**Background**

A firm that runs drone-racing evenings hires its aircraft out to the guests. It needs a small first-person-view racing quadcopter, flown through video goggles. Most pilots are beginners, so every aircraft hits gates, floors and nets many times a night. The staff repair it beside the track.

**Goals**

- Racing class: 105 mm between diagonally opposite rotor axes.
- Static thrust of 2 N a rotor on a full battery, at about 320 W in all.
- Heats of two minutes, with full throttle in short bursts.
- Live 5.8 GHz video. The camera's upward angle is set anywhere from 10 to 45 degrees between heats, and stays there.
- A push of 35 N, up or down, on the structure at any motor leaves no lasting bend.
- A broken propeller is changed in a minute with simple hand tools.

**Constraints**

- 2,000 aircraft a year.
- At most 60 g without battery and receiver.
- With the rotors turning, it stays inside a 155 mm square.
- The firm's batteries have three lithium cells, 12.6 V full and up to 450 mAh. They weigh up to 43 g, are up to 19 mm wide and have XT30 connectors (30 A peak). They are held by 10 mm straps, 1 mm thick, or by rubber bands.
- The firm's spare cameras are 14 mm square, with an M2 hole in each side and a 12 mm lens.
- The firm fits its own receiver, up to 2 g, with two thin wire aerials.
- Dry halls and dry grass, 5 to 35 °C, with dust but no rain.
- The motors stop when the radio link is lost.
- The maker is a general small-products firm: moulding, sheet work, machining, casting, printing, winding and electronics assembly, with the usual suppliers of metals, plastics and components. Apart from circuit boards, it doesn't handle fibre laminates.

## Design

**What the brief adds up to**

The flying mass is at most 60 g of aircraft, 43 g of battery and 2 g of receiver: 105 g, or 1.03 N. Four rotors at 2 N give 8 N, nearly eight times the weight. Flight loads are therefore small, and crashes size the structure.

A 450 mAh battery emptied in two minutes gives 0.45 / (2/60) = 13.5 A on average, under half of the full-throttle current. Full throttle can only be a burst.

**How large the rotors can be**

With 105 mm on the diagonal, neighbouring axes lie 74.2 mm apart. Three-inch propellers (76.2 mm) would overlap. At 2 inches the discs are too small: ideal power for 2 N rises from 32 to 40 W a rotor, and at equal efficiency the battery would have to give about 400 W. I choose 2.5 inches. The tips sweep 63.6 mm, clear each other by 10.7 mm and fill a 138 mm square.

Guard rings would suit beginners and would fit inside 155 mm. But four nylon rings 67 mm across, 15 mm high and 1 mm thick weigh π × 67 × 15 × 1 × 0.001 × 4 = 12.6 g before any spokes, which takes the aircraft past 60 g. The propellers stay open and count as spares, but open blades can cut a guest or a helper. As at other drone races, everyone must stay behind the nets until the motors are disarmed, and the instructions must say so.

**A plate that takes the crashes**

One flat plate carries everything. Carbon laminate would save about 5 g, but we can't process it, so the frame is aluminium 7075-T6, 2.5 mm thick and about 11 g. The arms are 3 mm wide with 6 mm blends at their roots. From the end of the blend to the motor is 36.7 mm, so 35 N gives 35 × 36.7 / 3.125 = 411 MPa, against a yield of about 480. Full thrust gives 23 MPa.

A bare X would be lighter, but a sideways blow would then bend one arm alone. Braces 1.5 mm wide join neighbouring motors and pass the blow on as push and pull. They are narrower than the plate is thick, which doesn't suit punching, so the plate is routed. Its inside corners have at least 1 mm radius for the cutter.

**Battery below, boards above**

The battery lies under the plate on a 1.5 mm rubber pad. On top it would have to sit above the canopy, 40 mm over the plate. The strap passes through two windows beside a 5 mm spine, and a hook in each window takes a rubber band. The cable-tie heads leave 21.5 mm for the battery. Screws that face it are countersunk 0.1 mm below the surface.

Three boards stand on silicone dampers at 5 mm pitch: speed controller, flight controller, and a carrier for the video transmitter. The hottest board is lowest, close to the motor wires and the battery lead.

**Four motors at 58,000 rpm**

The propeller needs 7.3 mN m at 50,000 rpm, so 7.3 × (58/50)² = 9.8 mN m at 58,000. A motor wound for 6,500 rpm/V gives 1.47 mN m/A. At 7.3 A, less 0.6 A for iron and bearings, that is also 9.8 mN m, so the speed settles there. The voltage agrees: 58,000 / 6,500 + 7.3 × 0.5 ohm = 12.6 V. No gear is needed.

Each stator has nine laminations of 0.35 mm electrical steel, the thinnest we can get. At 5,800 Hz, thinner sheet would run cooler. Twelve magnets turn round it with a 0.18 mm air gap. The windings are open to the air, which the dry surroundings allow.

Two 1.5 × 4 × 2 mm ball bearings sit against a land in the motor base, so thrust and crash loads both pass through the balls to solid metal. The base is turned from 7075-T6, the bell top from 6061-T6 and the flux ring from free-cutting steel. The shaft is hardened, ground stainless steel.

**Propellers that push on**

Screwed propellers need two tiny screws each. A hub pressed on the 1.5 mm shaft needs none, and four ribs in its bore, 0.08 mm tight, do the gripping. Two tapped holes in the bell keep screw-on propellers possible.

The propellers are moulded in PA6, which fills our moulds down to 0.7 mm. I estimate 32 MPa at the blade root at full speed, against 50 MPa yield for moist nylon. Nicks and repeated starts lower that limit, so a spin test has to follow.

**A canopy that holds the camera**

The canopy is sintered in PA12. Cheeks, aerial sockets and an antenna loop in one piece would need several slides in a mould, and printing needs none. Two M2 screws squeeze the cheeks on the 14 mm camera and hold its angle by friction. Their nylon patches grip again after each change, and no adhesive touches the ABS case. Three nylon posts carry the canopy 12 mm above the plate.

**Power and wiring**

Four motors draw 4 × 7.3 = 29.2 A. After the drop in battery and lead that is 10.85 V × 29.2 A = 317 W. Each channel has three half-bridges of 12 A switches. A 68 µF capacitor and a clamp diode take the surge at plugging in.

Three 1.2 mm wires run along each arm under a cable tie. A six-way harness joins the two lower boards. The antenna's coax has a loop of slack, so that it can be plugged in before the canopy goes on. Bought units include the bearings, magnets, camera, transmitter, antenna, connectors and fasteners.

**Putting it together, and apart again**

1. Build the motors and screw each one on from below with four M2 screws.
2. Fit the stack screws and their nuts, then the speed controller. Solder the motor wires and close the ties.
3. Add the other two boards, the top nuts and the posts.
4. Screw the camera into the canopy, thread the coax through the antenna loop and plug it in, then screw the canopy down.
5. Connect the camera through the open back, push the antenna home, close its cable tie and stick on the pad.
6. Press the propellers on last, backing up each shaft through the hole under its motor.

A motor is replaced by removing four screws, cutting a cable tie and unsoldering three wires.

**Check against the brief**

- 105 mm between axes: met.
- 2 N a rotor: to be tested. The shaft gets 60 W and the ideal need is 32 W.
- About 320 W: met by calculation, 317 W.
- Two-minute heats: to be tested. Full throttle would empty 450 mAh in 55 s.
- Bursts: missed. I estimate that the speed controller loses about 16 W at full throttle, far more than it sheds in still air. Its switches need a heat spreader sized for the longest burst, which the model doesn't have. A burst of 5 s gives 16 × 5 = 80 J. Between 35 and 90 °C that takes 80 / (55 × 0.9) = 1.6 g of aluminium, and more if the board is already warm. The places of the switches, the longest burst and the cooling between bursts have to be worked out before release. At 90 °C the flight controller cuts back all four motors together, since one cut back alone would tip the aircraft. The windings heat too: of 7.3² × 0.26 = 13.9 W a motor, about 10 W falls in 0.5 g of copper, and nothing measures it. Their temperature after a burst has to be worked out as well.
- Live video: transmitter of 25 to 400 mW fitted; range to be tested.
- Camera angle of 10 to 45 degrees: met, 4.5 to 53. Holding it through crashes: to be tested.
- 35 N at a motor: to be tested. The arm's straight part takes it alone, at 411 MPa, but the countersunk screw hole at its root has to be worked out. I estimate that the whole frame, with its braces and strap windows, bends at about 55 N.
- Many crashes a night: not shown. Repeated drops and gate hits on the whole aircraft are to be tested.
- Propeller change in a minute: to be tested. It takes about 80 N and a support under the shaft; without the support, the bearings take the force.
- 2,000 a year: not shown. It means 8,000 motors and 72,000 laminations, and the hours for them have to be worked out.
- 60 g: not shown yet. The budget was 46 g and the pieces add up to about 50 g, without the few grams of components on the boards; the metal frame is the difference. These components, the leads, which have no weight in the model yet, and the spreader must together fit into the 10 g left.
- 155 mm square: met, 138 mm.
- Battery: width met, 21.5 mm for 19. The XT30's 30 A is to be tested: the motors draw 29.2 A and the electronics about 0.4 A more, so almost nothing is spare. Straps and bands both fit, but a strap is best laid in before the boards go on, so replacing one beside the track is awkward. A rubber band, which the brief also allows, can take its place there.
- Camera: lens met, 13.4 mm for 12. The cheeks stand 14 mm apart for a 14 mm case, so the printing tolerance has to be settled.
- Receiver: four solder pads and two aerial sockets are provided; the room for the firm's own unit is to be tested.
- Dry, dusty use: bearings shielded, windings open; dust, 5 °C and 35 °C to be tested.
- Stop on lost link: provided, since the throttle signals end and all bridges open; to be tested.

Three more weak spots remain. There is no fuse, as on all such racers, so only unplugging isolates the battery. A lead crushed in a crash could start a fire, so the instructions must have the staff unplug after every hard crash and check the leads before the next heat. That can come too late, so the firm has to be asked whether it wants a fuse. The nylon hubs relax on their shafts, and their grip over time needs a test. The loop holds the antenna only by friction, which could let it slide out in a hard crash, so a 2 mm cable tie is closed round its thin end, in front of the loop. The tie's head is too big for the loop's 5.2 mm bore, but the tie grips a smooth sleeve, and its hold needs a test. The antenna lies over the rear canopy screw, so the tie is cut and renewed whenever the canopy comes off.

design.py (build123d, millimetres) builds the pieces and their assembly, and ends with product, the parts list, where each made piece names the folder of its shop programs. Its other words: bodies: what moves as one, the first standing still; joins: how the copies of a body hold; joints: a tree, each at 0 in the pose drawn; holds_by: the pair that keeps a setting, or hand, or load; stops: copies that meet at the end of a range; cables: drawn only; order: each copy with the way it comes from, and how far; show: about six seconds of the product at work; in_place: wound, tied or threaded where it sits; yearly: how many are made in a year; spec: the ratings, loads, sizes and flows of such a product; drives: what moves each axis; tools: tool points with their payload; balances: it walks, flies, swims or balances. Part 1 of 2:

FILE: design.py
"""FPV racing quadcopter, 105 mm, for three lithium cells. The nose points to -y and the aircraft's left to +x.
Heights are taken from the deck, the top face of the frame."""
import math

from build123d import *


# ---- Frame
WHEELBASE = 105
ARM_REACH = WHEELBASE / 2
MOTOR_XY = ARM_REACH * math.cos(math.radians(45))
FRAME_T = 2.5
ARM_W, BRACE_W, STRUT_W = 3, 1.5, 1.6
PLATE = 21
KNOT_AT, KNOT_D = 35.5, 3
BRACE_ANGLE = 6.5
PAD_D, PAD_LOBE_D, PAD_RELIEF_D = 8.4, 4.2, 4
POST_AT, POST_BOSS_D = 18, 4.6  # the 25.5 mm whoop pattern, set diagonally
FRAME_CORNER_R, ARM_ROOT_R = 1, 6
# The owner's battery is held by a 10 mm strap round the spine, or by a rubber band over the two hooks
SPINE_W, STRAP_WINDOW, HOOK_W, HOOK_L = 5, (5, 11.6), 2.6, 2.7
BATTERY_PAD_T, BATTERY_PAD_R = 1.5, 1  # thicker than the strap, which runs between its bars
SINK_D, SINK_DEPTH = 3.8, 0.1  # the screws over the battery are sunk into the frame
M2, M2_PITCH, M2_CLEAR = 2, 0.4, 2.1

# ---- Motor 1103, nine slots and twelve poles
MOTOR_PCD = 9  # 4 x M2 on 9 mm, the mounting of 11xx motors
BASE_T, BASE_D, BASE_LOBE_D, BASE_VALLEY_R = 1.5, 6.8, 3.3, 1.2  # 1.5 of M2 thread in 7075 strips at 2 kN, four times the preload
TUBE_D, TUBE_TOP, SHOULDER_D, LAND_D = 5, 8.1, 5.8, 3.2
BEARING_D, BEARING_W = 4, 2  # 681X, 1.5 x 4 x 2
SHAFT_D, SHAFT_L, SHAFT_Z = 1.5, 20.5, -1.7
SEAT_D = BEARING_D - 0.01  # a tighter seat would take up the bearing's play
JOURNAL_D = SHAFT_D - 0.01  # slides through the bearings
BELL_HOLE_D, BELL_SEAT_D, COLLAR_D = 2, 2.02, 2.4  # the shaft is pressed into the bell up to its collar, H7/s6
SHIM_D, SHIM_T, END_PLAY = 2.3, 0.3, 0.1  # collar and groove fix the play; the shim is picked in steps of 0.05
CLIP_GROOVE_D, CLIP_D, CLIP_T = 1.2, 3.2, 0.3  # DIN 6799, size 1.2
CLIP_GROOVE_W = 0.5  # 0.34 in the standard; as wide as the narrowest blade
STATOR_D, STATOR_Z, STATOR_BORE, YOKE_D = 11, 4, 5.05, 6.5
LAMINATIONS, LAMINATION_T = 9, 0.35
STATOR_H = LAMINATIONS * LAMINATION_T
TEETH, TOOTH_W, SHOE_AT, SLOT_MOUTH = 9, 1.1, 4.9, 0.9
KEYWAY = (0.6, 0.25)  # width and depth; it lines the laminations up on the stacking mandrel
LINER_T = 0.1  # green epoxy between the stack and its coils
COIL_FROM, COIL_STEP, COIL_BUILDS = 3.38, 0.35, (0.5, 0.63, 0.75, 0.68)
BELL_D, RING_BORE, RING_Z, RING_H = 14, 13, 3.6, 4.6
BELL_Z = RING_Z + RING_H
SPIGOT_D, SPIGOT_H, BELL_BORE, BELL_RECESS = RING_BORE + 0.02, 1, 11.8, 0.2  # pressed into the flux ring
POCKET_W, POCKET_H = 2.5, 0.7  # pockets in the spigot's end set the magnets' pitch and height
RIM_H, BELL_H, BELL_CHAMFER = 0.6, 2, 1.3
SPOKE_W, SPOKE_BOSS_D, WINDOW_R = 1.3, 3.2, 0.8
RELIEF_D = BELL_D + 2
PROP_SCREWS_AT = 2.5  # 2 x M2 at 5 mm, the T-mount of screw-on propellers
POLES, MAGNET_W, MAGNET_T, MAGNET_H = 12, POCKET_W - 0.04, 0.8, 3.2
MAGNET_Z = BELL_Z - SPIGOT_H - MAGNET_H
PUTTY_T, PUTTY_ARC = 0.5, 30  # about 0.5 mg, on the light side; leaves under 0.002 g mm, grade G6.3
LEAD_IN = 0.15

# Full throttle on a full pack: 12.6 V = rpm / 6500 + I x (0.26 ohm of winding and bridge + 4 x 0.06 of pack and lead).
# The propeller takes 7.3 mN m at 50,000 rpm, iron and bearings 0.6 A, so the motor settles at 58,000 rpm and 7.3 A.
VOLTS, TOP_RPM, PEAK_AMPS, RATED_AMPS, IDLE_AMPS = 12.6, 58000, 7.3, 3.6, 0.6
TORQUE_PER_AMP = 60 / (2 * math.pi * 6500)

# ---- Propeller, 2.5 inch
HUB_Z, HUB_D, HUB_H, HUB_DOME, HUB_TOP_D, HUB_DEPTH = 14.6, 5, 5.5, 2.5, 1.8, 4.2
GATE_D, GATE_WELL = 1, 0.12  # the gate's pip stands inside a ring groove in the hub's crown
# At full throttle the blades stress the hub's bore to 27 MPa and their own roots to 32; moist nylon yields at 50.
# Four broad ribs grip the shaft and keep their hold as the nylon settles; the grooves between them vent the blind bore.
HUB_BORE, RIB_W, RIB_CREST_D = 1.66, 0.5, SHAFT_D - 0.08
BLADE_EDGE, BLADE_CAMBER = 0.2, 0.04
AEROFOIL = [  # place along the chord from the trailing edge, share of the thickness
    (0, 0), (0.05, 0.35), (0.14, 0.72), (0.3, 0.93), (0.5, 1), (0.7, 1), (0.88, 0.88), (0.97, 0.5), (1, 0)]
BLADE = [  # radius, leading edge, trailing edge, height of mid chord, blade angle, thickness
    (1.2, 2.1, -2.1, 1.5, 10, 2.7),  # flares into the hub
    (3, 1.9, -2.2, 1.45, 19, 1.6),
    (5.5, 2.6, -3.3, 1.45, 21, 1.1),
    (8.5, 3.2, -4.1, 1.5, 20, 0.85),
    (12.5, 3.4, -4.4, 1.55, 18, 0.75),
    (18, 3.1, -4.2, 1.65, 15, 0.7),  # the blade rises outward, so that its own pull cancels the thrust's bending at the root
    (24, 2.5, -3.9, 1.75, 13, 0.7),
    (28, 1.9, -3.7, 1.8, 12, 0.7),
    (30.3, 1.3, -3.6, 1.85, 11, 0.7),
    (31.6, 0.1, -3.5, 1.85, 11, 0.7),  # as thin as the melt fills
]

# ---- Board stack
STACK_AT = 8  # M2 on the 16 x 16 nano pattern
BOARD, BOARD_T, BOARD_HOLE_D = 21, 1, 3
DECK_NUT_H, DAMPER_D, DAMPER_LIP = 1, 4.4, 2
STACK_PITCH = BOARD_T + 2 * DAMPER_LIP
ESC_Z = DECK_NUT_H + DAMPER_LIP
FC_Z = ESC_Z + STACK_PITCH
CARRIER_Z = FC_Z + STACK_PITCH
NUT_H, NUT_SQUEEZE = 1.6, 0.4  # the nut is run down into the top damper
NUT_Z = DECK_NUT_H + 3 * STACK_PITCH - NUT_SQUEEZE
ESC_WIDTH, ESC_WING = 25.6, 14.8
MOTOR_PAD_X, MOTOR_PAD_PITCH, SOLDER_D = 11.6, 2.5, 2
TONGUE_W, TONGUE_END, BATTERY_HOLE_AT = 14.6, 15, (5.1, 12.8)  # takes the battery lead in two plated holes
SH_WAYS, SH_PITCH, SH_BODY, SH_PLUG = 6, 1, (8, 4.25, 2.9), (7, 5, 2.8)  # JST SH
SH_MOUTH, PLUG_GRIP = BOARD / 2 - 0.5, 0.04
WIRE_PAD_AT, WIRE_PAD_PITCH = 9.2, 1.25  # solder pads along the boards' edges
CAMERA_PADS = [(-WIRE_PAD_AT, k * WIRE_PAD_PITCH) for k in (1, 2, 3)]
VIDEO_PADS = [(k * WIRE_PAD_PITCH, -WIRE_PAD_AT) for k in (0, 1, 2)]
CARRIER_PADS = [(k * WIRE_PAD_PITCH - 0.5, 9.4 - k * WIRE_PAD_PITCH) for k in (2, 1, 0)]
RECEIVER_PADS = [(WIRE_PAD_AT, k * WIRE_PAD_PITCH) for k in (0, 1, 2, 3)]
CONTROL_PAD = (-WIRE_PAD_AT, -3 * WIRE_PAD_PITCH)
VTX, VTX_X, UFL_AT = (15, 11.4, 1.6), 2.5, (-3, 3.8)
LINK_PITCH, LINK_SOCKET, LINK_PLUG = 1.25, (4.6, 4.8, 2.8), (4.2, 3.4, 2.4)  # in-line connector of 1.25 pitch, three ways

# ---- Canopy; its own heights are taken from its underside
POST_H, POST_AF = 12, 4
WALL, FOOT_T, FOOT_R, EDGE_R = 1.2, 2.4, 2.7, 1
CAMERA_W = 14
CHEEK_X = CAMERA_W / 2 + WALL
SIDE_PROFILE = [(-24, -3), (-24, 4.9), (-13.1, 5.3, 7.5), (-10.9, 29.8, 7), (14.4, 23.2, 11), (14.4, -3)]
FLANK = [(24, -3), (24, 4.2), (CHEEK_X, 5.2, 8), (CHEEK_X, 35)]
SLOT_W, SLOT_FLOOR, SLOT_END, SLOT_END_R, BACK_TOP = 13.4, 7.5, -0.8, 3.5, 19.8
WINDOW = [(6, -6), (12.1, -6, 2), (21.4, 0, 1.8), (12.1, 6, 2), (6, 6)]
WINDOW_TOP, WINDOW_BROW = 7.4, 9.8
DIMPLE_D, DIMPLE_AT, DIMPLE_TILT = 3.6, (-17.5, 5.4), 24
PIVOT_Y, PIVOT_Z, CANOPY_HOLE_D = -2, 18.3, 2.2
SPARE_HOLE, SPARE_HOLE_D = (1.4, 15.4), 1.6
HORN_X, HORN_ROOT, HORN_TILT, HORN_HOLE, HORN_HOLE_D = 5.7, (9.3, 23.1), 35, (11.2, 25.3), 1.4
HORN = [  # height over the root, lean to the rear, half length, half thickness
    (-1.8, 0, 5.2, 2.3), (0.3, 0, 3.9, 1.8), (1.8, 0.2, 3, 1.35), (4.2, 0.5, 1.95, 1.1), (6.6, 0.9, 0.85, 0.8)]
AERIAL_ROOT, AERIAL_WAY, AERIAL_L, AERIAL_D, AERIAL_BORE, AERIAL_BLEND = (4, 19.8), (1, 1, 1), 4, 3.8, 1.8, 0.8
TAIL_W, TAIL_EDGE_R = 4.6, 1.1
TAIL = [(19, 0), (25, 0, 3.5), (28.4, 4.6, 3), (26.2, 8.8), (22.9, 8.8), (23.9, 4.6, 1.5), (21.4, 4, 2), (19.9, FOOT_T), (19, FOOT_T)]
LOOP_AT, LOOP_D, LOOP_L = (24.7, 11.8), 8.4, 3.4
LOOP_BORE, ANTENNA_TILT = 5.2, 6
GRIP_D, GRIP_RIB_R, GRIP_L = 4.7, 0.5, 1  # three short ribs in the loop press into the antenna's soft sleeve
ANTENNA = [(0, -8), (1.6, -8), (1.6, -4.4), (2.5, -3.4), (2.5, 8), (1.6, 9.8), (1.6, 15), (0, 15)]
DIPOLE_D, DIPOLE_FROM, DIPOLE_L = 3.6, -3.4, 12  # a quarter wave at 5.8 GHz
WHIP_D, WHIP_L = 0.9, 7.5
ANTENNA_TIE_AT = -6  # on the sleeve's thin end, in front of the loop

# ---- Camera, nano format
CAMERA_TILT = 30
CAMERA_FRONT, CAMERA_BACK, CAMERA_TAP = 2.8, 4.5, 3.5
LENS_D, LENS_FRONT, LENS_HEAD, LENS_THREAD, GLASS_D = 12, 9, 3, 8, 10

# ---- Leads
PHASE_D, BATTERY_WIRE_D, SIGNAL_D, COAX_D = 1.2, 1.9, 0.6, 1.1
LEAD_Z, TAIL_END = 1.7, 6.2
SLEEVE_FROM, SLEEVE_L, SLEEVE_WALL = 5.6, 12, 0.3
TIE_AT, TIE_W, TIE_T, TIE_HEAD = 18.3, 2, 0.6, (3.4, 3.4, 3.5)  # a battery up to 21 wide lies between the heads
XT30, XT30_PITCH, XT30_COLLAR, XT30_CUP = (10.2, 11.5, 5.2), 5, 3.6, 2.2  # XT30 plug with 2 mm pins, 13.7 over its solder cups
XT30_LIP, XT30_GRIP = (0.8, 0.3), (7.2, 1.9, 0.25)  # the lip round the wire end, and the hollow for a finger on each flat
XT30_AT, XT30_DROOP, XT30_ROLL = (4.2, 55.5, 4.2), -10, -35
SHRINK_D, SHRINK_L = 2.8, 9.5
DECK = FRAME_T + TIE_HEAD[2]

MIN_Z = (Align.CENTER, Align.CENTER, Align.MIN)
MAX_Z = (Align.CENTER, Align.CENTER, Align.MAX)


def outline(corners):
    """A flat face from its corners; a third number rounds that corner."""
    with BuildSketch(mode=Mode.PRIVATE) as sketch:
        with BuildLine():
            if any(len(c) > 2 for c in corners):
                FilletPolyline(*[c[:2] for c in corners], radius=[c[2] if len(c) > 2 else 0 for c in corners], close=True)
            else:
                Polyline(*corners, close=True)
        make_face()
    return sketch.sketch


def inside_corners(face):
    """The vertices of a flat face at which its edge turns inward."""
    ends = [(e @ t, (e % t) * (1 - 2 * t)) for e in face.edges() for t in (0, 1)]

    def hollow(vertex):
        between = sum((way for spot, way in ends if (spot - Vector(vertex)).length < 1e-4), Vector())
        return between.length > 0.05 and not face.is_inside(Vector(vertex) + between.normalized() * 0.05)
    return list(filter(hollow, face.vertices()))


def creases(solid):
    """The edges of a solid at which two faces meet at an angle."""
    def sharp(edge):
        normals = [f.normal_at(edge @ 0.5) for f in solid.faces() if any(edge.is_same(e) for e in f.edges())]
        return len(normals) == 2 and normals[0].dot(normals[1]) < 0.99
    return ShapeList(filter(sharp, solid.edges()))


# ---------------------------------------------------------------- frame
def make_frame():
    """One plate: four arms with lobed motor pads, four V-shaped braces and four struts."""
    brace_l = (MOTOR_XY - 2) / math.cos(math.radians(BRACE_ANGLE))
    with BuildPart() as frame:
        with BuildSketch() as plan:
            Rectangle(PLATE, PLATE)
            for angle in (45, -45):
                Rectangle(WHEELBASE, ARM_W, rotation=angle)
            fillet(inside_corners(plan.face()), ARM_ROOT_R)
            for angle in (0, 90):
                Rectangle(2 * KNOT_AT, STRUT_W, rotation=angle)
            with PolarLocations(POST_AT, 4):
                Circle(POST_BOSS_D / 2)
            with PolarLocations(KNOT_AT, 4):
                Circle(KNOT_D / 2)
                for angle in (90 - BRACE_ANGLE, BRACE_ANGLE - 90):
                    Rectangle(brace_l, BRACE_W, rotation=angle, align=(Align.MIN, Align.CENTER))
            with GridLocations(2 * MOTOR_XY, 2 * MOTOR_XY, 2, 2):
                Circle(PAD_D / 2)
                with PolarLocations(MOTOR_PCD / 2, 4):
                    Circle(PAD_LOBE_D / 2)
            with PolarLocations(SPINE_W / 2, 2):
                Rectangle(*STRAP_WINDOW, align=(Align.MIN, Align.CENTER), mode=Mode.SUBTRACT)
            with PolarLocations(SPINE_W / 2 + STRAP_WINDOW[0] - HOOK_L, 2):
                SlotOverall(2 * HOOK_L, HOOK_W, align=(Align.MIN, Align.CENTER))
            fillet(inside_corners(plan.face()), FRAME_CORNER_R)
        extrude(amount=-FRAME_T)
        with GridLocations(2 * MOTOR_XY, 2 * MOTOR_XY, 2, 2):
            Hole(PAD_RELIEF_D / 2)
            with PolarLocations(MOTOR_PCD / 2, 4):
                Hole(M2_CLEAR / 2)
        with Locations(Plane.XY.offset(-FRAME_T).rotated((180, 0, 0))):
            for pattern in (GridLocations(2 * STACK_AT, 2 * STACK_AT, 2, 2), PolarLocations(POST_AT, 4)):
                with pattern:
                    CounterSinkHole(M2_CLEAR / 2, SINK_D / 2 + SINK_DEPTH, counter_sink_angle=90)
    return frame.part


def make_battery_pad():
    """A bar over each pair of stack screws, and the spine between them."""
    with BuildPart() as pad:
        with BuildSketch() as plan:
            Rectangle(PLATE, PLATE)
            with PolarLocations(SPINE_W / 2, 2):
                Rectangle(PLATE, STRAP_WINDOW[1], align=(Align.MIN, Align.CENTER), mode=Mode.SUBTRACT)
            fillet(plan.vertices(), BATTERY_PAD_R)
        extrude(amount=-BATTERY_PAD_T)
    return pad.part


# ---------------------------------------------------------------- motor
def make_motor_base():
    """Lobed flange and bearing tube; the stator sits on the tube's shoulder."""
    with BuildPart() as base:
        with BuildSketch() as flange:
            Circle(BASE_D / 2)
            with PolarLocations(MOTOR_PCD / 2, 4, start_angle=45):
                Circle(BASE_LOBE_D / 2)
            fillet(inside_corners(flange.face()), BASE_VALLEY_R)
        extrude(amount=BASE_T)
        Cylinder(SHOULDER_D / 2, STATOR_Z, align=MIN_Z)
        Cylinder(TUBE_D / 2, TUBE_TOP, align=MIN_Z)
        Hole(LAND_D / 2)
        with Locations((0, 0, 0), (0, 0, TUBE_TOP - BEARING_W)):
            Cylinder(SEAT_D / 2, BEARING_W, align=MIN_Z, mode=Mode.SUBTRACT)
        rims = base.edges().filter_by(GeomType.CIRCLE).group_by(Axis.Z)
        chamfer(rims[-1] + rims[0].filter_by(lambda e: abs(e.radius - SEAT_D / 2) < 0.01), LEAD_IN)
        with PolarLocations(MOTOR_PCD / 2, 4, start_angle=45):
            Hole(M2 / 2)
    return base.part


def slot_corners():
    """One winding slot of the lamination, on the x axis, from its mouth round to its mouth."""
    half = 180 / TEETH
    root = Vector(math.sqrt(YOKE_D ** 2 - TOOTH_W ** 2) / 2, -TOOTH_W / 2).rotate(Axis.Z, half)
    neck = Vector(SHOE_AT, -TOOTH_W / 2).rotate(Axis.Z, half)
    horn_x = neck.X + (neck.Y - SLOT_MOUTH / 2) * math.tan(math.radians(half))
    side = [(root.X, root.Y, 0.2), (neck.X, neck.Y, 0.2), (horn_x, SLOT_MOUTH / 2), (STATOR_D / 2 + 0.2, SLOT_MOUTH / 2)]
    return side[::-1] + [(x, -y, *r) for x, y, *r in side]


def make_lamination():
    with BuildPart() as lamination:
        with BuildSketch():
            Circle(STATOR_D / 2)
            Circle(STATOR_BORE / 2, mode=Mode.SUBTRACT)
            with Locations((-STATOR_BORE / 2, 0)):
                Rectangle(2 * KEYWAY[1], KEYWAY[0], mode=Mode.SUBTRACT)
            with PolarLocations(0, TEETH):
                add(outline(slot_corners()), mode=Mode.SUBTRACT)
        extrude(amount=LAMINATION_T)
    return lamination.part


def make_stator_insulation():
    """Lines the slots and covers both ends of the stack; its bore, its outside and its seat on the shoulder stay bare."""
    with BuildSketch() as slot:
        add(outline(slot_corners()))
    with BuildSketch() as lined:
        add(slot.sketch)
        with Locations((STATOR_D / 2, 0)):
            Rectangle(1, SLOT_MOUTH, align=(Align.MIN, Align.CENTER))
        offset(amount=-LINER_T)
    with BuildPart() as coat:
        for opening, beyond, mode in ((lined, LINER_T, Mode.ADD), (slot, 0, Mode.SUBTRACT)):
            with BuildSketch(Plane.XY.offset(-beyond)):
                Circle(STATOR_D / 2 - beyond)
                Circle(SHOULDER_D / 2 + beyond, mode=Mode.SUBTRACT)
                with PolarLocations(0, TEETH):
                    add(opening.sketch, mode=Mode.SUBTRACT)
            extrude(amount=STATOR_H + 2 * beyond, mode=mode)
    return coat.part


def make_winding():
    """Nine coils, their crossovers under the stack, and three tails that point to -x."""
    middle, under = STATOR_Z + STATOR_H / 2, STATOR_Z - 0.65
    wide, high = TOOTH_W + 2 * LINER_T, STATOR_H + 2 * LINER_T
    with BuildPart() as coil:
        for k, build in enumerate(COIL_BUILDS):
            with BuildSketch(Plane.YZ.offset(COIL_FROM + k * COIL_STEP)):
                with Locations((0, middle)):
                    RectangleRounded(wide + 2 * build, high + 2 * build, build + 0.2)
                    Rectangle(wide + 0.02, high + 0.02, mode=Mode.SUBTRACT)
            extrude(amount=COIL_STEP)
    with BuildPart() as winding:
        with PolarLocations(0, TEETH, start_angle=180):
            add(coil.part)
        with BuildSketch(Plane.XY.offset(under)):
            Circle(4.5)
            Circle(4.15, mode=Mode.SUBTRACT)
        extrude(amount=-0.35)
        for y in (-PHASE_D, 0, PHASE_D):
            x = -math.sqrt(4.32 ** 2 - y ** 2)
            with BuildLine() as tail:
                FilletPolyline((x, y, under - 0.2), (x, y, LEAD_Z), (-TAIL_END, y, LEAD_Z), radius=0.5)
            with BuildSketch(Plane.XY.offset(under - 0.2)):
                with Locations((x, y)):
                    Circle(0.22)
            sweep(path=tail.line)
    return winding.part


def make_bell_top():
    """Four spokes over a rim; the spigot centres the flux ring and spaces the magnets, and two spokes are tapped for
    screw-on propellers."""
    end = -SPIGOT_H - POCKET_H
    with BuildPart() as bell:
        with BuildSketch(Plane.XZ):
            add(outline([(0, BELL_RECESS), (BELL_BORE / 2, BELL_RECESS), (BELL_BORE / 2, end), (SPIGOT_D / 2, end),
                         (SPIGOT_D / 2, 0), (BELL_D / 2, 0), (BELL_D / 2, BELL_H - BELL_CHAMFER),
                         (BELL_D / 2 - BELL_CHAMFER, BELL_H), (0, BELL_H)]))
        revolve(axis=Axis.Z)
        with BuildSketch(Plane.XY.offset(end)):
            with PolarLocations(BELL_BORE / 2, POLES):
                Rectangle(2, POCKET_W)
        extrude(amount=POCKET_H, mode=Mode.SUBTRACT)
        extrude(bell_gaps(BELL_BORE), amount=BELL_H, dir=(0, 0, 1), mode=Mode.SUBTRACT)
        extrude(bell_gaps(RELIEF_D).moved(Pos(Z=RIM_H)), amount=BELL_H, dir=(0, 0, 1), mode=Mode.SUBTRACT)
        Hole(BELL_HOLE_D / 2)
        with GridLocations(2 * PROP_SCREWS_AT, 0, 2, 1):
            Hole(M2 / 2)
        mouth = bell.edges().filter_by(GeomType.CIRCLE).filter_by(lambda e: e.arc_center.length < 2 * BELL_RECESS and e.radius < BELL_HOLE_D)
        chamfer(mouth, LEAD_IN / 2)
    return bell.part


def bell_gaps(d):
    """The four openings between the spokes, out to a diameter."""
    with BuildSketch(mode=Mode.PRIVATE) as gaps:
        Circle(d / 2)
        for angle in (0, 90):
            Rectangle(d + 1, SPOKE_W, rotation=angle, mode=Mode.SUBTRACT)
        SlotCenterToCenter(2 * PROP_SCREWS_AT, SPOKE_BOSS_D, mode=Mode.SUBTRACT)
        fillet([v for v in gaps.vertices() if abs(abs(v.X) - PROP_SCREWS_AT) > 0.01 and abs(v.Y) > 0.01
                and (math.hypot(v.X, v.Y) > d / 2 - 0.01 or abs(v.X) < SPOKE_W or abs(v.Y) < SPOKE_W)], WINDOW_R)
    return gaps.sketch


def make_flux_ring():
    with BuildPart() as ring:
        Cylinder(BELL_D / 2, RING_H, align=MIN_Z)
        Hole(RING_BORE / 2)
        chamfer(ring.edges().filter_by(GeomType.CIRCLE).group_by(Axis.Z)[-1].sort_by(SortBy.RADIUS)[0], LEAD_IN)
    return ring.part


def make_magnet():
    """An arc with parallel sides, on the x axis."""
    with BuildPart() as magnet:
        with BuildSketch():
            Circle(RING_BORE / 2 - 0.02)
            Circle(RING_BORE / 2 - 0.02 - MAGNET_T, mode=Mode.SUBTRACT)
            Rectangle(RING_BORE, MAGNET_W, align=(Align.MIN, Align.CENTER), mode=Mode.INTERSECT)
        extrude(amount=MAGNET_H)
    return magnet.part


def make_balancing_putty():
    """A bead in the mouth of the flux ring, under the magnets."""
    with BuildPart() as putty:
        with BuildSketch(Plane.XZ):
            add(outline([(RING_BORE / 2, RING_Z + 0.05), (RING_BORE / 2, MAGNET_Z), (RING_BORE / 2 - PUTTY_T, MAGNET_Z)]))
        revolve(axis=Axis.Z, revolution_arc=PUTTY_ARC)
    return putty.part


CLIP_GROOVE_TOP = CLIP_GROOVE_W - CLIP_T - END_PLAY - SHIM_T - SHAFT_Z
#              diameter, where it ends: journal, collar, seat of the bell, seat of the propeller
SHAFT_STEPS = [(JOURNAL_D, TUBE_TOP - SHAFT_Z), (COLLAR_D, BELL_Z + BELL_RECESS - SHAFT_Z),
               (BELL_SEAT_D, BELL_Z + BELL_H - SHAFT_Z), (SHAFT_D, SHAFT_L)]


def make_shaft():
    """The collar stands on the upper bearing, and the clip's groove lies under the lower one."""
    with BuildPart() as shaft:
        start = 0
        for d, end in SHAFT_STEPS:
            with Locations((0, 0, start)):
                Cylinder(d / 2, end - start, align=MIN_Z)
            start = end
        ends = shaft.edges().filter_by(GeomType.CIRCLE).sort_by(Axis.Z)
        chamfer([ends[0], ends[-1]], LEAD_IN)
        with BuildSketch(Plane.XY.offset(CLIP_GROOVE_TOP)):
            Circle(SHAFT_D)
            Circle(CLIP_GROOVE_D / 2, mode=Mode.SUBTRACT)
        extrude(amount=-CLIP_GROOVE_W, mode=Mode.SUBTRACT)
    return shaft.part


def make_ring(outer, bore, height):
    """Shims, bearing rings and sleeves."""
    with BuildPart() as ring:
        Cylinder(outer / 2, height, align=MIN_Z)
        Hole(bore / 2)
    return ring.part


def make_bearing_outer():
    """Outer ring with its two shields."""
    with BuildPart() as ring:
        Cylinder(BEARING_D / 2, BEARING_W, align=MIN_Z)
        chamfer(ring.edges().filter_by(GeomType.CIRCLE), 0.1)
        Hole(1.1)
        with Locations((0, 0, 0), (0, 0, BEARING_W)):
            Cylinder(1.65, 0.2, mode=Mode.SUBTRACT)
    return ring.part


def make_clip():
    with BuildPart() as clip:
        with BuildSketch():
            Circle(CLIP_D / 2)
            Circle(CLIP_GROOVE_D / 2, mode=Mode.SUBTRACT)
            add(outline([(0, 0.5), (0.4, 0.5), (CLIP_D, 1.3), (CLIP_D, -1.3), (0.4, -0.5), (0, -0.5)]), mode=Mode.SUBTRACT)
        extrude(amount=-CLIP_T)
    return clip.part


# ---------------------------------------------------------------- propellers
def camber_point(row, s, hand):
    """The point of a blade section's mean line at s, from 0 at the trailing edge to 1 at the leading edge."""
    r, lead, trail, height, angle, _ = row
    chord = lead - trail
    rise = chord * ((s - 0.5) * math.tan(math.radians(angle)) + BLADE_CAMBER * 4 * s * (1 - s))
    return Vector(r, hand * (trail + s * chord), height + rise)


def blade_section(row, hand):
    spots = [s for s, _ in AEROFOIL]
    half = [Vector(0, 0, BLADE_EDGE + (row[5] - BLADE_EDGE) * share) / 2 for _, share in AEROFOIL]
    back, face = ([camber_point(row, s, hand) + h * side for s, h in zip(spots, half)] for side in (1, -1))
    steps = list(range(len(spots)))
    return Face(Wire([Edge.make_spline(back, parameters=steps), Edge.make_line(back[-1], face[-1]),
                      Edge.make_spline(face[::-1], parameters=steps), Edge.make_line(face[0], back[0])]))


def make_propeller(hand):
    """Two blades on a domed push-on hub; hand 1 turns anticlockwise seen from above, -1 clockwise."""
    with BuildPart() as blade:
        loft([blade_section(row, hand) for row in BLADE])
    with BuildPart() as propeller:
        with BuildSketch(Plane.XZ):
            with BuildLine():
                Polyline((HUB_TOP_D / 2, HUB_H), (0, HUB_H), (0, 0), (HUB_D / 2, 0), (HUB_D / 2, HUB_H - HUB_DOME))
                TangentArc((HUB_D / 2, HUB_H - HUB_DOME), (HUB_TOP_D / 2, HUB_H), tangent=(0, 1))
            make_face()
        revolve(axis=Axis.Z)
        with PolarLocations(0, 2):
            add(blade.part)
        with BuildSketch():
            Circle(HUB_BORE / 2)
            for angle in (45, -45):
                Rectangle(HUB_D, RIB_W, rotation=angle, mode=Mode.SUBTRACT)
            Circle(RIB_CREST_D / 2)
        extrude(amount=HUB_DEPTH, mode=Mode.SUBTRACT)
        Cone(HUB_BORE / 2 + 0.1, HUB_BORE / 2 - 0.2, 0.3, align=MIN_Z, mode=Mode.SUBTRACT)
        with Locations((0, 0, HUB_H)):
            Torus(GATE_D / 2 + 1.5 * GATE_WELL, GATE_WELL, mode=Mode.SUBTRACT)
    return propeller.part


def make_propeller_ccw():
    return make_propeller(1)


def make_propeller_cw():
    return make_propeller(-1)


# ---------------------------------------------------------------- canopy
def canopy_plan(inset):
    side = POST_AT * math.sqrt(2) + 2 * (FOOT_R - inset)
    with BuildSketch(mode=Mode.PRIVATE) as plan:
        RectangleRounded(side, side, FOOT_R - inset, rotation=45)
    return plan.sketch


def canopy_hull(inset):
    """What the side profile, the front profile and the diamond plan have in common."""
    with BuildPart(mode=Mode.PRIVATE) as hull:
        with BuildSketch(Plane.YZ):
            add(outline(SIDE_PROFILE))
            if inset:
                offset(amount=-inset)
        extrude(amount=30, both=True)
        with BuildSketch(Plane.XZ):
            add(outline(FLANK + [(-x, *rest) for x, *rest in FLANK[::-1]]))
            if inset:
                offset(amount=-inset)
        extrude(amount=30, both=True, mode=Mode.INTERSECT)
        extrude(canopy_plan(inset), amount=40, mode=Mode.INTERSECT)
    return hull.part


LOOP_PLANE = Plane(origin=(0, *LOOP_AT), x_dir=(1, 0, 0), z_dir=Vector(0, 1, 0).rotate(Axis.X, ANTENNA_TILT))
POST_SPOTS = [(POST_AT, 0), (0, POST_AT), (-POST_AT, 0)]


def make_canopy():
    """Horned shell with two cheeks for the camera, two sockets for the receiver's aerials and a tail loop."""
    aerials = [Plane(origin=(s * CHEEK_X, *AERIAL_ROOT), z_dir=(s * AERIAL_WAY[0], *AERIAL_WAY[1:])) for s in (1, -1)]
    root = Plane(origin=(0, *HORN_ROOT)).rotated((-HORN_TILT, 0, 0))
    with BuildPart() as horn:
        for height, lean, long, thick in HORN:
            with BuildSketch(root.offset(height)):
                with Locations((0, lean)):
                    Ellipse(thick, long)
        loft()
        fillet(horn.edges().filter_by(lambda e: e.is_closed).sort_by(Axis.Z)[-1], 0.5)
        with Locations(Plane.YZ.location * Pos(*HORN_HOLE)):
            Hole(HORN_HOLE_D / 2)
    with BuildPart() as tail:
        with BuildSketch(Plane.YZ):
            add(outline(TAIL))
        extrude(amount=TAIL_W / 2, both=True)
        fillet(tail.edges().filter_by(Plane.YZ).filter_by(lambda e: e.center().Y > TAIL[-2][0] and e.center().Z < TAIL[3][1] - 0.1), TAIL_EDGE_R)
    with BuildPart() as socket:
        Cylinder(AERIAL_D / 2, 2 * AERIAL_L)
        fillet(socket.edges().sort_by(Axis.Z)[-1], 0.4)
    with BuildPart() as loop:
        with BuildSketch(LOOP_PLANE):
            Circle(LOOP_D / 2)
        extrude(amount=LOOP_L / 2, both=True)
        fillet(loop.edges().filter_by(GeomType.CIRCLE), EDGE_R)
    with BuildPart() as canopy:
        add(canopy_hull(0))
        fillet(creases(canopy.part).filter_by(lambda e: e.bounding_box().min.Z > 0.1), EDGE_R)
        for plane in aerials:
            with Locations(plane):
                add(socket.part)
            fillet(canopy.edges(Select.LAST).filter_by(GeomType.ELLIPSE), AERIAL_BLEND)
        with GridLocations(2 * HORN_X, 0, 2, 1):
            add(horn.part)
        add(canopy_hull(WALL), mode=Mode.SUBTRACT)
        # lens slot, down the front and into the roof
        with BuildSketch(Plane.XZ.offset(6)):
            with Locations((0, SLOT_FLOOR)):
                SlotOverall(40, SLOT_W, rotation=90, align=(Align.MIN, Align.CENTER))
        extrude(amount=20, mode=Mode.SUBTRACT)
        with BuildSketch(Plane.XY.offset(PIVOT_Z)):
            with Locations((0, SLOT_END)):
                RectangleRounded(SLOT_W, 30, SLOT_END_R, align=(Align.CENTER, Align.MAX))
        extrude(amount=20, mode=Mode.SUBTRACT)
        # open back
        with BuildSketch(Plane.XZ.offset(-6)):
            with Locations((0, BACK_TOP)):
                SlotOverall(40, SLOT_W, rotation=90, align=(Align.MAX, Align.CENTER))
        extrude(amount=-20, mode=Mode.SUBTRACT)
        # side windows, through which the post screws go in
        with BuildSketch():
            with PolarLocations(0, 2):
                add(outline(WINDOW))
        extrude(amount=WINDOW_TOP, mode=Mode.SUBTRACT)
        for side in (1, -1):
            with BuildSketch(Plane.YZ.offset(side * WINDOW_BROW)):
                with Locations((0, WINDOW_TOP)):
                    RectangleRounded(2 * WINDOW[-1][1], 2.4, 1.1)
            extrude(amount=side * 2, mode=Mode.SUBTRACT)
        # foot: a rim all round and a pad on each post
        with BuildSketch():
            add(canopy_plan(0))
            add(canopy_plan(WALL), mode=Mode.SUBTRACT)
            with Locations(*POST_SPOTS):
                Circle(FOOT_R - 0.2)
        extrude(amount=FOOT_T)
        add(tail.part)
        add(loop.part)
        with Locations(*POST_SPOTS):
            Cylinder(CANOPY_HOLE_D / 2, FOOT_T, align=MIN_Z, mode=Mode.SUBTRACT)
        with Locations(Pos(0, *DIMPLE_AT) * Rot(X=DIMPLE_TILT)):
            Cylinder(DIMPLE_D / 2, 3, align=MIN_Z, mode=Mode.SUBTRACT)
        with BuildSketch(LOOP_PLANE):
            Circle(LOOP_BORE / 2)
        extrude(amount=LOOP_L, both=True, mode=Mode.SUBTRACT)
        with BuildSketch(LOOP_PLANE):
            with PolarLocations(GRIP_D / 2 + GRIP_RIB_R, 3, start_angle=90):
                Circle(GRIP_RIB_R)
        extrude(amount=GRIP_L / 2, both=True)
        for plane in aerials:
            with Locations(plane):
                Cylinder(AERIAL_BORE / 2, 2.2 * AERIAL_L, mode=Mode.SUBTRACT)
        with BuildSketch(Plane.YZ):
            with Locations((PIVOT_Y, PIVOT_Z)):
                Circle(CANOPY_HOLE_D / 2)
            with Locations(SPARE_HOLE):
                Circle(SPARE_HOLE_D / 2)
        extrude(amount=CHEEK_X + 1, both=True, mode=Mode.SUBTRACT)
    return canopy.part


# ---------------------------------------------------------------- boards
def make_board(quarter, tongue=()):
    """A bare board from the corners of one quarter and of half a tongue at its rear, with four holes for dampers."""
    half = [(x, -y, r) for x, y, r in quarter[::-1]] + quarter + list(tongue)
    with BuildPart() as board:
        with BuildSketch():
            add(outline(half + [(-x, y, r) for x, y, r in half[::-1]]))
        extrude(amount=BOARD_T)
        with GridLocations(2 * STACK_AT, 2 * STACK_AT, 2, 2):
            Hole(BOARD_HOLE_D / 2)
    return board.part


BOARD_CORNER = (BOARD / 2, BOARD / 2, BOARD / 2 - STACK_AT)


def make_speed_controller():
    return make_board([(ESC_WIDTH / 2, ESC_WING / 2, 0.5), (BOARD / 2, ESC_WING / 2, 0.5), BOARD_CORNER],
                      [(TONGUE_W / 2, BOARD / 2, 0.5), (TONGUE_W / 2, TONGUE_END, 2)])


def make_flight_controller():
    return make_board([BOARD_CORNER])


def make_carrier_board():
    return make_board([BOARD_CORNER])


def make_damper():
    """Grommet for a 3 mm hole in a 1 mm board."""
    with BuildPart() as damper:
        with Locations((0, 0, 0), (0, 0, DAMPER_LIP + BOARD_T)):
            Cylinder(DAMPER_D / 2, DAMPER_LIP, align=MIN_Z)
        fillet(damper.edges().filter_by(GeomType.CIRCLE), 0.4)
        Cylinder(BOARD_HOLE_D / 2, STACK_PITCH, align=MIN_Z)
        Hole(M2 / 2 + 0.02)
    return damper.part


def make_solder_joint():
    """A bead round the edge of the speed controller, which lies toward -x."""
    with BuildPart() as bead:
        with Locations((-0.45, 0, BOARD_T / 2)):
            Sphere(SOLDER_D / 2 + 0.15)
        Box(4, 4, BOARD_T, align=(Align.MAX, Align.CENTER, Align.MIN), mode=Mode.SUBTRACT)
    return bead.part


SH_CAVITY = (SH_WAYS * SH_PITCH + 0.2, 3, 1.8)
SH_PLUG_OUT = SH_PLUG[1] - SH_CAVITY[1]


def make_stack_socket():
    """Side entry; the mouth is at y = 0 and faces +y."""
    with BuildPart() as socket:
        Box(*SH_BODY, align=(Align.CENTER, Align.MAX, Align.MIN))
        with Locations((0, 0, SH_BODY[2] / 2)):
            Box(*SH_CAVITY, align=(Align.CENTER, Align.MAX, Align.CENTER), mode=Mode.SUBTRACT)
    return socket.part


def make_stack_plug():
    with BuildPart() as plug:
        with Locations((0, 0, SH_BODY[2] / 2)):
            Box(SH_CAVITY[0] + PLUG_GRIP, *SH_CAVITY[1:], align=(Align.CENTER, Align.MAX, Align.CENTER))
            Box(SH_PLUG[0], SH_PLUG_OUT, SH_PLUG[2], align=(Align.CENTER, Align.MIN, Align.CENTER))
    return plug.part


def make_transmitter():
    """Module with its shield can and a U.FL socket."""
    with BuildPart() as module:
        Box(*VTX[:2], VTX[2] / 2, align=MIN_Z)
        with Locations((2.8, 0, 0)):
            Box(VTX[0] - 6.4, VTX[1] - 1.4, VTX[2], align=MIN_Z)
        with Locations((UFL_AT[0] - VTX_X, UFL_AT[1], VTX[2] / 2)):
            Box(2.6, 2.6, 0.35, align=MIN_Z)
            Cylinder(1, 1.25, align=MIN_Z)
    return module.part


def make_coax_plug():
    """U.FL plug; the cable leaves toward +y."""
    with BuildPart() as plug:
        Cylinder(1.3, 1.9, align=MIN_Z)
        with Locations((0, 0, 1.3)):
            Box(1.5, 3, 1.2, align=(Align.CENTER, Align.MIN, Align.CENTER))
        Cylinder(1, 0.9, align=MIN_Z, mode=Mode.SUBTRACT)
    return plug.part


LINK_NOSE = (3.6, 3, 1.8)


def make_lead_socket():
    """The mouth is at y = 0 and faces +y; the window takes the plug's catch."""
    with BuildPart() as socket:
        Box(*LINK_SOCKET, align=(Align.CENTER, Align.MAX, Align.CENTER))
        Box(*LINK_NOSE, align=(Align.CENTER, Align.MAX, Align.CENTER), mode=Mode.SUBTRACT)
        with Locations((0, -1.8, LINK_SOCKET[2] / 2)):
            Box(2.4, 0.8, 1, mode=Mode.SUBTRACT)
    return socket.part


def make_lead_plug():
    with BuildPart() as plug:
        Box(*LINK_PLUG, align=(Align.CENTER, Align.MIN, Align.CENTER))
        Box(LINK_NOSE[0] + PLUG_GRIP, *LINK_NOSE[1:], align=(Align.CENTER, Align.MAX, Align.CENTER))
        with Locations((0, 2.2, LINK_PLUG[2] / 2)):
            Box(2.4, 0.8, 0.8, mode=Mode.SUBTRACT)
    return plug.part


# ---------------------------------------------------------------- camera and antenna
def make_camera_case():
    """The pivot is the x axis, and the lens looks along +z."""
    with BuildPart() as case:
        with BuildSketch(Plane.XY.offset(-CAMERA_BACK)):
            RectangleRounded(CAMERA_W, CAMERA_W, 1.5)
        extrude(amount=CAMERA_BACK + CAMERA_FRONT)
        Cylinder(LENS_THREAD / 2 + 0.8, CAMERA_FRONT + 1.8, align=MIN_Z)
        with Locations((0, 0, 1.4)):
            Cylinder(LENS_THREAD / 2, LENS_FRONT, align=MIN_Z, mode=Mode.SUBTRACT)
        Cylinder(3, 2 * CAMERA_BACK, mode=Mode.SUBTRACT)
        with Locations((0, 0, -CAMERA_BACK)):
            Box(CAMERA_W - 1.6, CAMERA_W - 1.6, 2, align=MIN_Z, mode=Mode.SUBTRACT)
        for side in (1, -1):
            with Locations(Plane((side * CAMERA_W / 2, 0, 0), z_dir=(side, 0, 0))):
                Hole(M2 / 2, CAMERA_TAP)
    return case.part


def make_sensor_board():
    with BuildPart() as board:
        with Locations((0, 0, 2 - CAMERA_BACK)):
            Box(CAMERA_W - 1.6, CAMERA_W - 1.6, 1, align=MAX_Z)
            Box(4.6, 3.6, 0.7, align=MIN_Z)
    return board.part


def make_lens():
    """M8 barrel with its lock ring and a wide head."""
    neck = LENS_FRONT - LENS_HEAD
    with BuildPart() as lens:
        with BuildSketch(Plane.XZ):
            add(outline([(0, 1.4), (LENS_THREAD / 2, 1.4), (LENS_THREAD / 2, CAMERA_FRONT + 1.8), (5.2, CAMERA_FRONT + 1.8),
                         (5.2, neck - 0.5), (4.6, neck - 0.5), (4.6, neck), (LENS_D / 2, neck), (LENS_D / 2, LENS_FRONT, 0.4),
                         (GLASS_D / 2, LENS_FRONT), (GLASS_D / 2, LENS_FRONT - 1), (0, LENS_FRONT - 1)]))
        revolve(axis=Axis.Z)
    return lens.part


def make_lens_glass():
    with BuildPart() as glass:
        with BuildSketch(Plane.XZ):
            with BuildLine():
                Polyline((0, LENS_FRONT + 0.3), (0, LENS_FRONT - 1), (GLASS_D / 2, LENS_FRONT - 1), (GLASS_D / 2, LENS_FRONT - 0.4))
                TangentArc((0, LENS_FRONT + 0.3), (GLASS_D / 2, LENS_FRONT - 0.4), tangent=(1, 0))
            make_face()
        revolve(axis=Axis.Z)
        with Locations((0, 0, LENS_FRONT + 0.25)):
            Torus(1.8, 0.15, mode=Mode.SUBTRACT)
    return glass.part


def make_antenna_sleeve():
    """Shrunk over the tube, the coax and the root of the whip."""
    with BuildPart() as sleeve:
        with BuildSketch(Plane.XZ):
            add(outline([(*p, 1) if 1 < k < 6 else p for k, p in enumerate(ANTENNA)]))
        revolve(axis=Axis.Z)
        Hole(COAX_D / 2 + 0.05)
        with Locations((0, 0, DIPOLE_FROM)):
            Cylinder(DIPOLE_D / 2, DIPOLE_L, align=MIN_Z, mode=Mode.SUBTRACT)
        with Locations((0, 0, ANTENNA[-1][1])):
            Hole(1.2, 1.5)
    return sleeve.part


def make_antenna_tube():
    """Folded back over the coax, and closed on its braid at the far end."""
    with BuildPart() as tube:
        Cylinder(DIPOLE_D / 2, DIPOLE_L, align=MIN_Z)
        Cylinder(DIPOLE_D / 2 - 0.25, DIPOLE_L - 1.5, align=MIN_Z, mode=Mode.SUBTRACT)
        Hole(WHIP_D / 2)
    return tube.part


def make_whip():
    """The coax's bared core."""
    with BuildPart() as whip:
        Cylinder(WHIP_D / 2, ANTENNA[-1][1] + WHIP_L - DIPOLE_FROM, align=MIN_Z)
    return whip.part


# ---------------------------------------------------------------- leads and fasteners
def make_lead_sleeve():
    with BuildPart() as sleeve:
        with BuildSketch(Plane.YZ):
            SlotCenterToCenter(2 * PHASE_D, PHASE_D + 0.2 + 2 * SLEEVE_WALL)
            SlotCenterToCenter(2 * PHASE_D, PHASE_D + 0.2, mode=Mode.SUBTRACT)
        extrude(amount=-SLEEVE_L)
    return sleeve.part


def make_cable_tie():
    """Closed round an arm and its three wires, with the head underneath."""
    wide, top = 1.5 * PHASE_D + 0.15, PHASE_D + 0.2
    bore = [(-ARM_W / 2, -FRAME_T), (ARM_W / 2, -FRAME_T), (ARM_W / 2, -0.4), (wide, 0.3), (wide, top, 0.6),
            (-wide, top, 0.6), (-wide, 0.3), (-ARM_W / 2, -0.4)]
    with BuildPart() as tie:
        with BuildSketch(Plane.YZ):
            add(outline(bore))
            offset(amount=TIE_T)
            add(outline(bore), mode=Mode.SUBTRACT)
        extrude(amount=TIE_W / 2, both=True)
        with BuildSketch(Plane.XY.offset(-FRAME_T)):
            RectangleRounded(*TIE_HEAD[:2], 0.6)
        extrude(amount=-TIE_HEAD[2])
    return tie.part


def make_antenna_tie():
    """Closed round the antenna's thin end, with the head on top; the head can't pass the canopy's loop."""
    bore = ANTENNA[1][0]
    with BuildPart() as tie:
        Cylinder(bore + TIE_T, TIE_W)
        with BuildSketch(Plane.XZ.offset(bore + TIE_T / 2)):
            RectangleRounded(*TIE_HEAD[:2], 0.6)
        extrude(amount=TIE_HEAD[2])
        Hole(bore)
    return tie.part


def make_battery_plug():
    """XT30 housing with a ribbed grip; the wires come in at y = 0, and the chamfered side keys it."""
    w, length, h = XT30

    def section(inset):
        x, z = w / 2 - inset, h / 2 - inset
        return outline([(x, -z, 0.4), (x, z, 0.4), (1.3 - x, z), (-x, z - 1.3), (-x, 1.3 - z), (1.3 - x, -z)])
    with BuildPart() as plug:
        with BuildSketch(Plane.XZ):
            add(section(0.15))
        extrude(amount=-length)
        with BuildSketch(Plane.XZ):
            add(section(0))
        extrude(amount=-XT30_COLLAR)
        with BuildSketch(Plane.XZ):
            add(section(-XT30_LIP[1]))
        extrude(amount=-XT30_LIP[0])
        with BuildSketch(*[Plane.XY.offset(side * h / 2) for side in (1, -1)]):
            with Locations((0.3, (XT30_LIP[0] + XT30_COLLAR) / 2)):
                RectangleRounded(*XT30_GRIP[:2], 0.6)
        extrude(amount=XT30_GRIP[2], both=True, mode=Mode.SUBTRACT)
        with BuildSketch(Plane.XY):
            with Locations((0, (XT30_LIP[0] + XT30_COLLAR) / 2)), GridLocations(w, 0.9, 2, 3):
                Circle(0.22)
        extrude(amount=h, both=True, mode=Mode.SUBTRACT)
        with BuildSketch(Plane.XZ):
            add(section(0.65))
        extrude(amount=-2, mode=Mode.SUBTRACT)
        with BuildSketch(Plane.XZ.offset(-length)):
            add(section(0.65))
        extrude(amount=7.5, mode=Mode.SUBTRACT)
        with Locations(Plane.XZ):
            with GridLocations(XT30_PITCH, 0, 2, 1):
                Hole(1)
    return plug.part


def make_battery_pin():
    with BuildPart() as pin:
        with Locations((0, 0, -XT30_CUP)):
            Cylinder(1, XT30_CUP + XT30[1] - 1, align=MIN_Z)
        fillet(pin.edges().sort_by(Axis.Z)[-1], 0.6)
    return pin.part


def make_post():
    with BuildPart() as post:
        with BuildSketch():
            RegularPolygon(POST_AF / 2, 6, major_radius=False)
        extrude(amount=POST_H)
        Hole(M2 / 2)
    return post.part


def make_nut(height):
    with BuildPart() as nut:
        with BuildSketch():
            RegularPolygon(2, 6, major_radius=False)
        extrude(amount=height)
        Hole(M2 / 2)
    return nut.part


def make_sunk_screw(length):
    """M2 with a countersunk head, whose face is at z = 0 and counts in the length."""
    with BuildPart() as screw:
        Cylinder(M2 / 2, length, align=MAX_Z)
        chamfer(screw.edges().sort_by(Axis.Z)[0], 0.2)
        Cone(M2 / 2, SINK_D / 2, (SINK_D - M2) / 2, align=MAX_Z)
        with BuildSketch():
            RegularPolygon(1.3 / 2, 6, major_radius=False)
        extrude(amount=-0.8, mode=Mode.SUBTRACT)
    return screw.part


def make_screw(length, head_d, head_h, key, dome=False):
    """M2 with a hexagon socket; a cap head, or a button head if domed."""
    with BuildPart() as screw:
        Cylinder(M2 / 2, length, align=MAX_Z)
        Cylinder(head_d / 2, head_h, align=MIN_Z)
        fillet(screw.edges().sort_by(Axis.Z)[-1], 0.85 if dome else 0.2)
        chamfer(screw.edges().sort_by(Axis.Z)[0], 0.2)
        with BuildSketch(Plane.XY.offset(head_h)):
            RegularPolygon(key / 2, 6, major_radius=False)
        extrude(amount=-0.6 * head_h, mode=Mode.SUBTRACT)
    return screw.part

# ---------------------------------------------------------------- places
deck = Pos(Z=DECK)
under = deck * Pos(Z=-FRAME_T)
flip = Rot(180, 0, 0)
#          name, direction of the arm, hand, angle of the blades, angle of the bell
ROTORS = [("rear right", 135, -1, -28, 30), ("front right", 225, 1, 26, 0),
          ("rear left", 45, 1, 42, 110), ("front left", 315, -1, -42, 170)]
arms = [deck * Rot(Z=r[1]) for r in ROTORS]
motors = [arm * Pos(X=ARM_REACH) for arm in arms]
bells = [motor * Rot(Z=r[4] - r[1]) for motor, r in zip(motors, ROTORS)]
hubs = [motor * Pos(Z=HUB_Z) * Rot(Z=r[3] - r[1]) for motor, r in zip(motors, ROTORS)]
corners = [Pos(x * STACK_AT, y * STACK_AT) for x, y in ((1, 1), (-1, 1), (-1, -1), (1, -1))]
posts = [Pos(*spot) * Rot(Z=90 * k + 90) for k, spot in enumerate(POST_SPOTS)]
canopy_at = deck * Pos(Z=POST_H)
camera_at = canopy_at * Pos(0, PIVOT_Y, PIVOT_Z) * Rot(X=90 - CAMERA_TILT)
antenna_at = canopy_at * LOOP_PLANE.location
sockets = [deck * Pos(0, SH_MOUTH, z + BOARD_T) for z in (ESC_Z, FC_Z)]
vtx_at = deck * Pos(VTX_X, 0, CARRIER_Z + BOARD_T)
coax_at = deck * Pos(*UFL_AT, CARRIER_Z + BOARD_T + VTX[2] / 2 + 0.35) * Rot(Z=180)
video_link = deck * Pos(8, 0.7, 17.95)
camera_link = deck * Pos(2.6, 12, 21.5) * Rot(X=-60)
xt30_at = deck * Pos(*XT30_AT) * Rot(X=XT30_DROOP) * Rot(Y=XT30_ROLL)
xt30_pins = [xt30_at * Pos(X=s * XT30_PITCH / 2) * Rot(X=-90) for s in (1, -1)]
beads = [deck * Rot(Z=turn) * Pos(ESC_WIDTH / 2, (k - 2.5) * MOTOR_PAD_PITCH, ESC_Z) for turn in (0, 180) for k in range(6)]

if __name__ == "__main__":
    base, lamination, winding, bell, ring = make_motor_base(), make_lamination(), make_winding(), make_bell_top(), make_flux_ring()
    insulation, putty = make_stator_insulation(), make_balancing_putty()
    magnet, shaft, clip, shim = make_magnet(), make_shaft(), make_clip(), make_ring(SHIM_D, SHAFT_D + 0.04, SHIM_T)
    outer_ring, inner_ring = make_bearing_outer(), make_ring(2.15, SHAFT_D, BEARING_W)
    ccw, cw = make_propeller_ccw(), make_propeller_cw()
    motor_screw, stack_screw, foot_screw = make_screw(4, 3, 1.3, 1.3), make_sunk_screw(20), make_sunk_screw(8)
    canopy_screw, camera_screw = make_screw(8, 3.5, 1.3, 1.3, dome=True), make_screw(4, 3.5, 1.3, 1.3, dome=True)
    post, nut, deck_nut, damper = make_post(), make_nut(NUT_H), make_nut(DECK_NUT_H), make_damper()
    socket, plug, lead_socket, lead_plug = make_stack_socket(), make_stack_plug(), make_lead_socket(), make_lead_plug()
    sleeve, tie, bead = make_lead_sleeve(), make_cable_tie(), make_solder_joint()
    pin, shrink = make_battery_pin(), make_ring(SHRINK_D, 2, SHRINK_L)
    assembly = Compound(children=[
        deck * make_frame(),  # Frame-1
        under * make_battery_pad(),  # Battery pad-1
        *[m * base for m in motors],  # Motor base
        *[m * Pos(Z=STATOR_Z + k * LAMINATION_T) * lamination for m in motors for k in range(LAMINATIONS)],  # Lamination
        *[m * Pos(Z=STATOR_Z) * insulation for m in motors],  # Stator insulation
        *[m * winding for m in motors],  # Winding
        *[m * Pos(Z=z) * outer_ring for m in motors for z in (0, TUBE_TOP - BEARING_W)],  # Bearing outer ring
        *[m * Pos(Z=z) * inner_ring for m in motors for z in (0, TUBE_TOP - BEARING_W)],  # Bearing inner ring
        *[b * Pos(Z=BELL_Z) * bell for b in bells],  # Bell top
        *[b * Pos(Z=RING_Z) * ring for b in bells],  # Flux ring
        *[b * Pos(Z=MAGNET_Z) * Rot(Z=k * 360 / POLES) * magnet for b in bells for k in range(POLES)],  # Magnet
        *[b * putty for b in bells],  # Balancing putty
        *[b * Pos(Z=SHAFT_Z) * shaft for b in bells],  # Shaft
        *[b * Pos(Z=-SHIM_T) * shim for b in bells],  # Shim
        *[b * Pos(Z=-SHIM_T) * clip for b in bells],  # E-clip
        *[hubs[k] * cw for k in (0, 3)],  # Propeller CW
        *[hubs[k] * ccw for k in (1, 2)],  # Propeller CCW
        *[m * Rot(Z=45 + 90 * k) * Pos(MOTOR_PCD / 2, 0, -FRAME_T) * flip * motor_screw for m in motors for k in range(4)],  # Motor screw
        *[m * Pos(-SLEEVE_FROM, 0, LEAD_Z) * sleeve for m in motors],  # Lead sleeve
        *[arm * Pos(X=TIE_AT) * tie for arm in arms],  # Cable tie
        *[under * c * Pos(Z=SINK_DEPTH) * flip * stack_screw for c in corners],  # Stack screw
        *[deck * c * deck_nut for c in corners],  # Deck nut
        *[deck * c * Pos(Z=z - DAMPER_LIP) * damper for z in (ESC_Z, FC_Z, CARRIER_Z) for c in corners],  # Damper
        *[deck * c * Pos(Z=NUT_Z) * Rot(Z=90 * k + 15) * nut for k, c in enumerate(corners)],  # Stack nut
        deck * Pos(Z=ESC_Z) * make_speed_controller(),  # Speed controller-1
        deck * Pos(Z=FC_Z) * make_flight_controller(),  # Flight controller-1
        deck * Pos(Z=CARRIER_Z) * make_carrier_board(),  # Carrier board-1
        *[b * bead for b in beads],  # Solder joint
        *[s * socket for s in sockets],  # Stack socket
        *[s * plug for s in sockets],  # Stack plug
        vtx_at * make_transmitter(),  # Video transmitter-1
        coax_at * make_coax_plug(),  # Coax plug-1
        *[link * lead_socket for link in (video_link, camera_link)],  # Lead socket
        *[link * lead_plug for link in (video_link, camera_link)],  # Lead plug
        *[deck * p * post for p in posts],  # Post
        *[under * p * Pos(Z=SINK_DEPTH) * flip * foot_screw for p in posts],  # Post screw
        *[canopy_at * p * Pos(Z=FOOT_T) * canopy_screw for p in posts],  # Canopy screw
        canopy_at * make_canopy(),  # Canopy-1
        camera_at * make_camera_case(),  # Camera case-1
        camera_at * make_sensor_board(),  # Camera sensor board-1
        camera_at * make_lens(),  # Camera lens-1
        camera_at * make_lens_glass(),  # Camera glass-1
        *[camera_at * Pos(X=s * CHEEK_X) * Rot(Y=s * 90) * camera_screw for s in (1, -1)],  # Camera screw
        antenna_at * make_antenna_sleeve(),  # Antenna sleeve-1
        antenna_at * Pos(Z=DIPOLE_FROM) * make_antenna_tube(),  # Antenna tube-1
        antenna_at * Pos(Z=DIPOLE_FROM) * make_whip(),  # Antenna whip-1
        antenna_at * Pos(Z=ANTENNA_TIE_AT) * make_antenna_tie(),  # Antenna tie-1
        xt30_at * make_battery_plug(),  # Battery plug-1
        *[p * pin for p in xt30_pins],  # Battery pin
        *[p * Pos(Z=2 - SHRINK_L) * shrink for p in xt30_pins],  # Shrink sleeve
    ])


# ---------------------------------------------------------------- product
def copies(name, motor, each=1):
    return [f"{name}-{motor * each + k + 1}" for k in range(each)]


def numbered(name, first, last):
    return [f"{name}-{k}" for k in range(first, last + 1)]


def spot(place, point=(0, 0, 0)):
    return [round(v, 3) for v in (place * Pos(*point)).position]


def way(place, direction):
    return [round(v, 4) for v in ((place * Pos(*direction)).position - place.position).normalized()]


def through(place, point, direction, body="frame"):
    return [body, spot(place, point), way(place, direction)]


def thread(male, start, end):
    return {"male": male, "d": M2, "pitch": M2_PITCH, "from": start, "to": end}


def screw(name, length, grams, patch=None):
    return {"bought": f"{name} M2x{length}" + (f" with {patch} patch" if patch else ""), "material": "steel",
            "finish": "blackened steel", "grams": grams, "threads": [thread(True, [0, 0, 0], [0, 0, -length])]}


def bought(name, material, finish, grams, **more):
    return {"bought": name, "material": material, "finish": finish, "grams": grams, **more}


PROPELLERS = ["Propeller CW-1", "Propeller CCW-1", "Propeller CCW-2", "Propeller CW-2"]
UP, DOWN = [0, 0, 1], [0, 0, -1]


def phase_wires():
    """Three wires from each winding, through the sleeve and the tie, to their beads on the speed controller."""
    wires = []
    for arm, rotor in zip(arms, ROTORS):
        sx, sy = (math.copysign(1, f(math.radians(rotor[1]))) for f in (math.cos, math.sin))
        for k in range(3):
            y, pad = sx * sy * (k - 1) * PHASE_D, (k + 0.5) * MOTOR_PAD_PITCH
            sleeve_end = ARM_REACH - SLEEVE_FROM - SLEEVE_L
            points = [through(arm, (ARM_REACH - TAIL_END, y, LEAD_Z), (-1, 0, 0)), through(arm, (sleeve_end, y, LEAD_Z), (-1, 0, 0)),
                      through(arm, (TIE_AT + TIE_W / 2, y, PHASE_D / 2 + 0.1), (-1, 0, 0)),
                      through(arm, (TIE_AT - TIE_W / 2 + 0.6, y, PHASE_D / 2 + 0.1), (-1, 0, 0))]
            if k == 0:
                points.append(through(deck, (sx * 12.5, sy * 6, 0.75), (0, -sy, 0)))
            x, out, rise = ((12.6, 0.1, 1.2), (12.2, 0.15, 0.8), (11.6, 0.35, 0.4))[k]
            points.append(through(deck, (sx * x, sy * (pad + 0.6), ESC_Z - 0.6), (sx * out, -sy, rise)))
            wires.append({"d": PHASE_D, "finish": "#f0702c plastic", "through": points})
    return wires


def battery_wires():
    wires = []
    for s, colour, pin in zip((1, -1), ("#e8402f plastic", "black rubber"), xt30_pins):
        x, y = BATTERY_HOLE_AT
        z = ESC_Z - BATTERY_WIRE_D / 2
        wires.append({"d": BATTERY_WIRE_D, "finish": colour, "through": [
            through(deck, (s * x, y, z), (-0.1 * s, 1, 0)), through(deck, (s * 4.2, POST_AT + 2, z + 0.2), (-0.12 * s, 1, 0.08)),
            through(deck, (s * 2.8 + 1, 33, 4.6), (0.1, 1, 0.25)),
            through(pin, (0, 0, 2 - SHRINK_L), (0, 0, 1)), through(pin, (0, 0, -XT30_CUP), (0, 0, 1))]})
    return wires


def stack_harness():
    colours = ["red plastic", "black plastic", "white plastic", "white plastic", "white plastic", "white plastic"]
    return [{"d": 0.6, "finish": colour, "through": [
        through(sockets[0], (x, SH_PLUG_OUT, SH_BODY[2] / 2), (0, 1, 0)),
        through(sockets[0], (x, SH_PLUG_OUT + STACK_PITCH / 2, (SH_BODY[2] + STACK_PITCH) / 2), (0, 0, 1)),
        through(sockets[1], (x, SH_PLUG_OUT, SH_BODY[2] / 2), (0, -1, 0))]}
        for k, colour in enumerate(colours) for x in [(k - (SH_WAYS - 1) / 2) * SH_PITCH]]
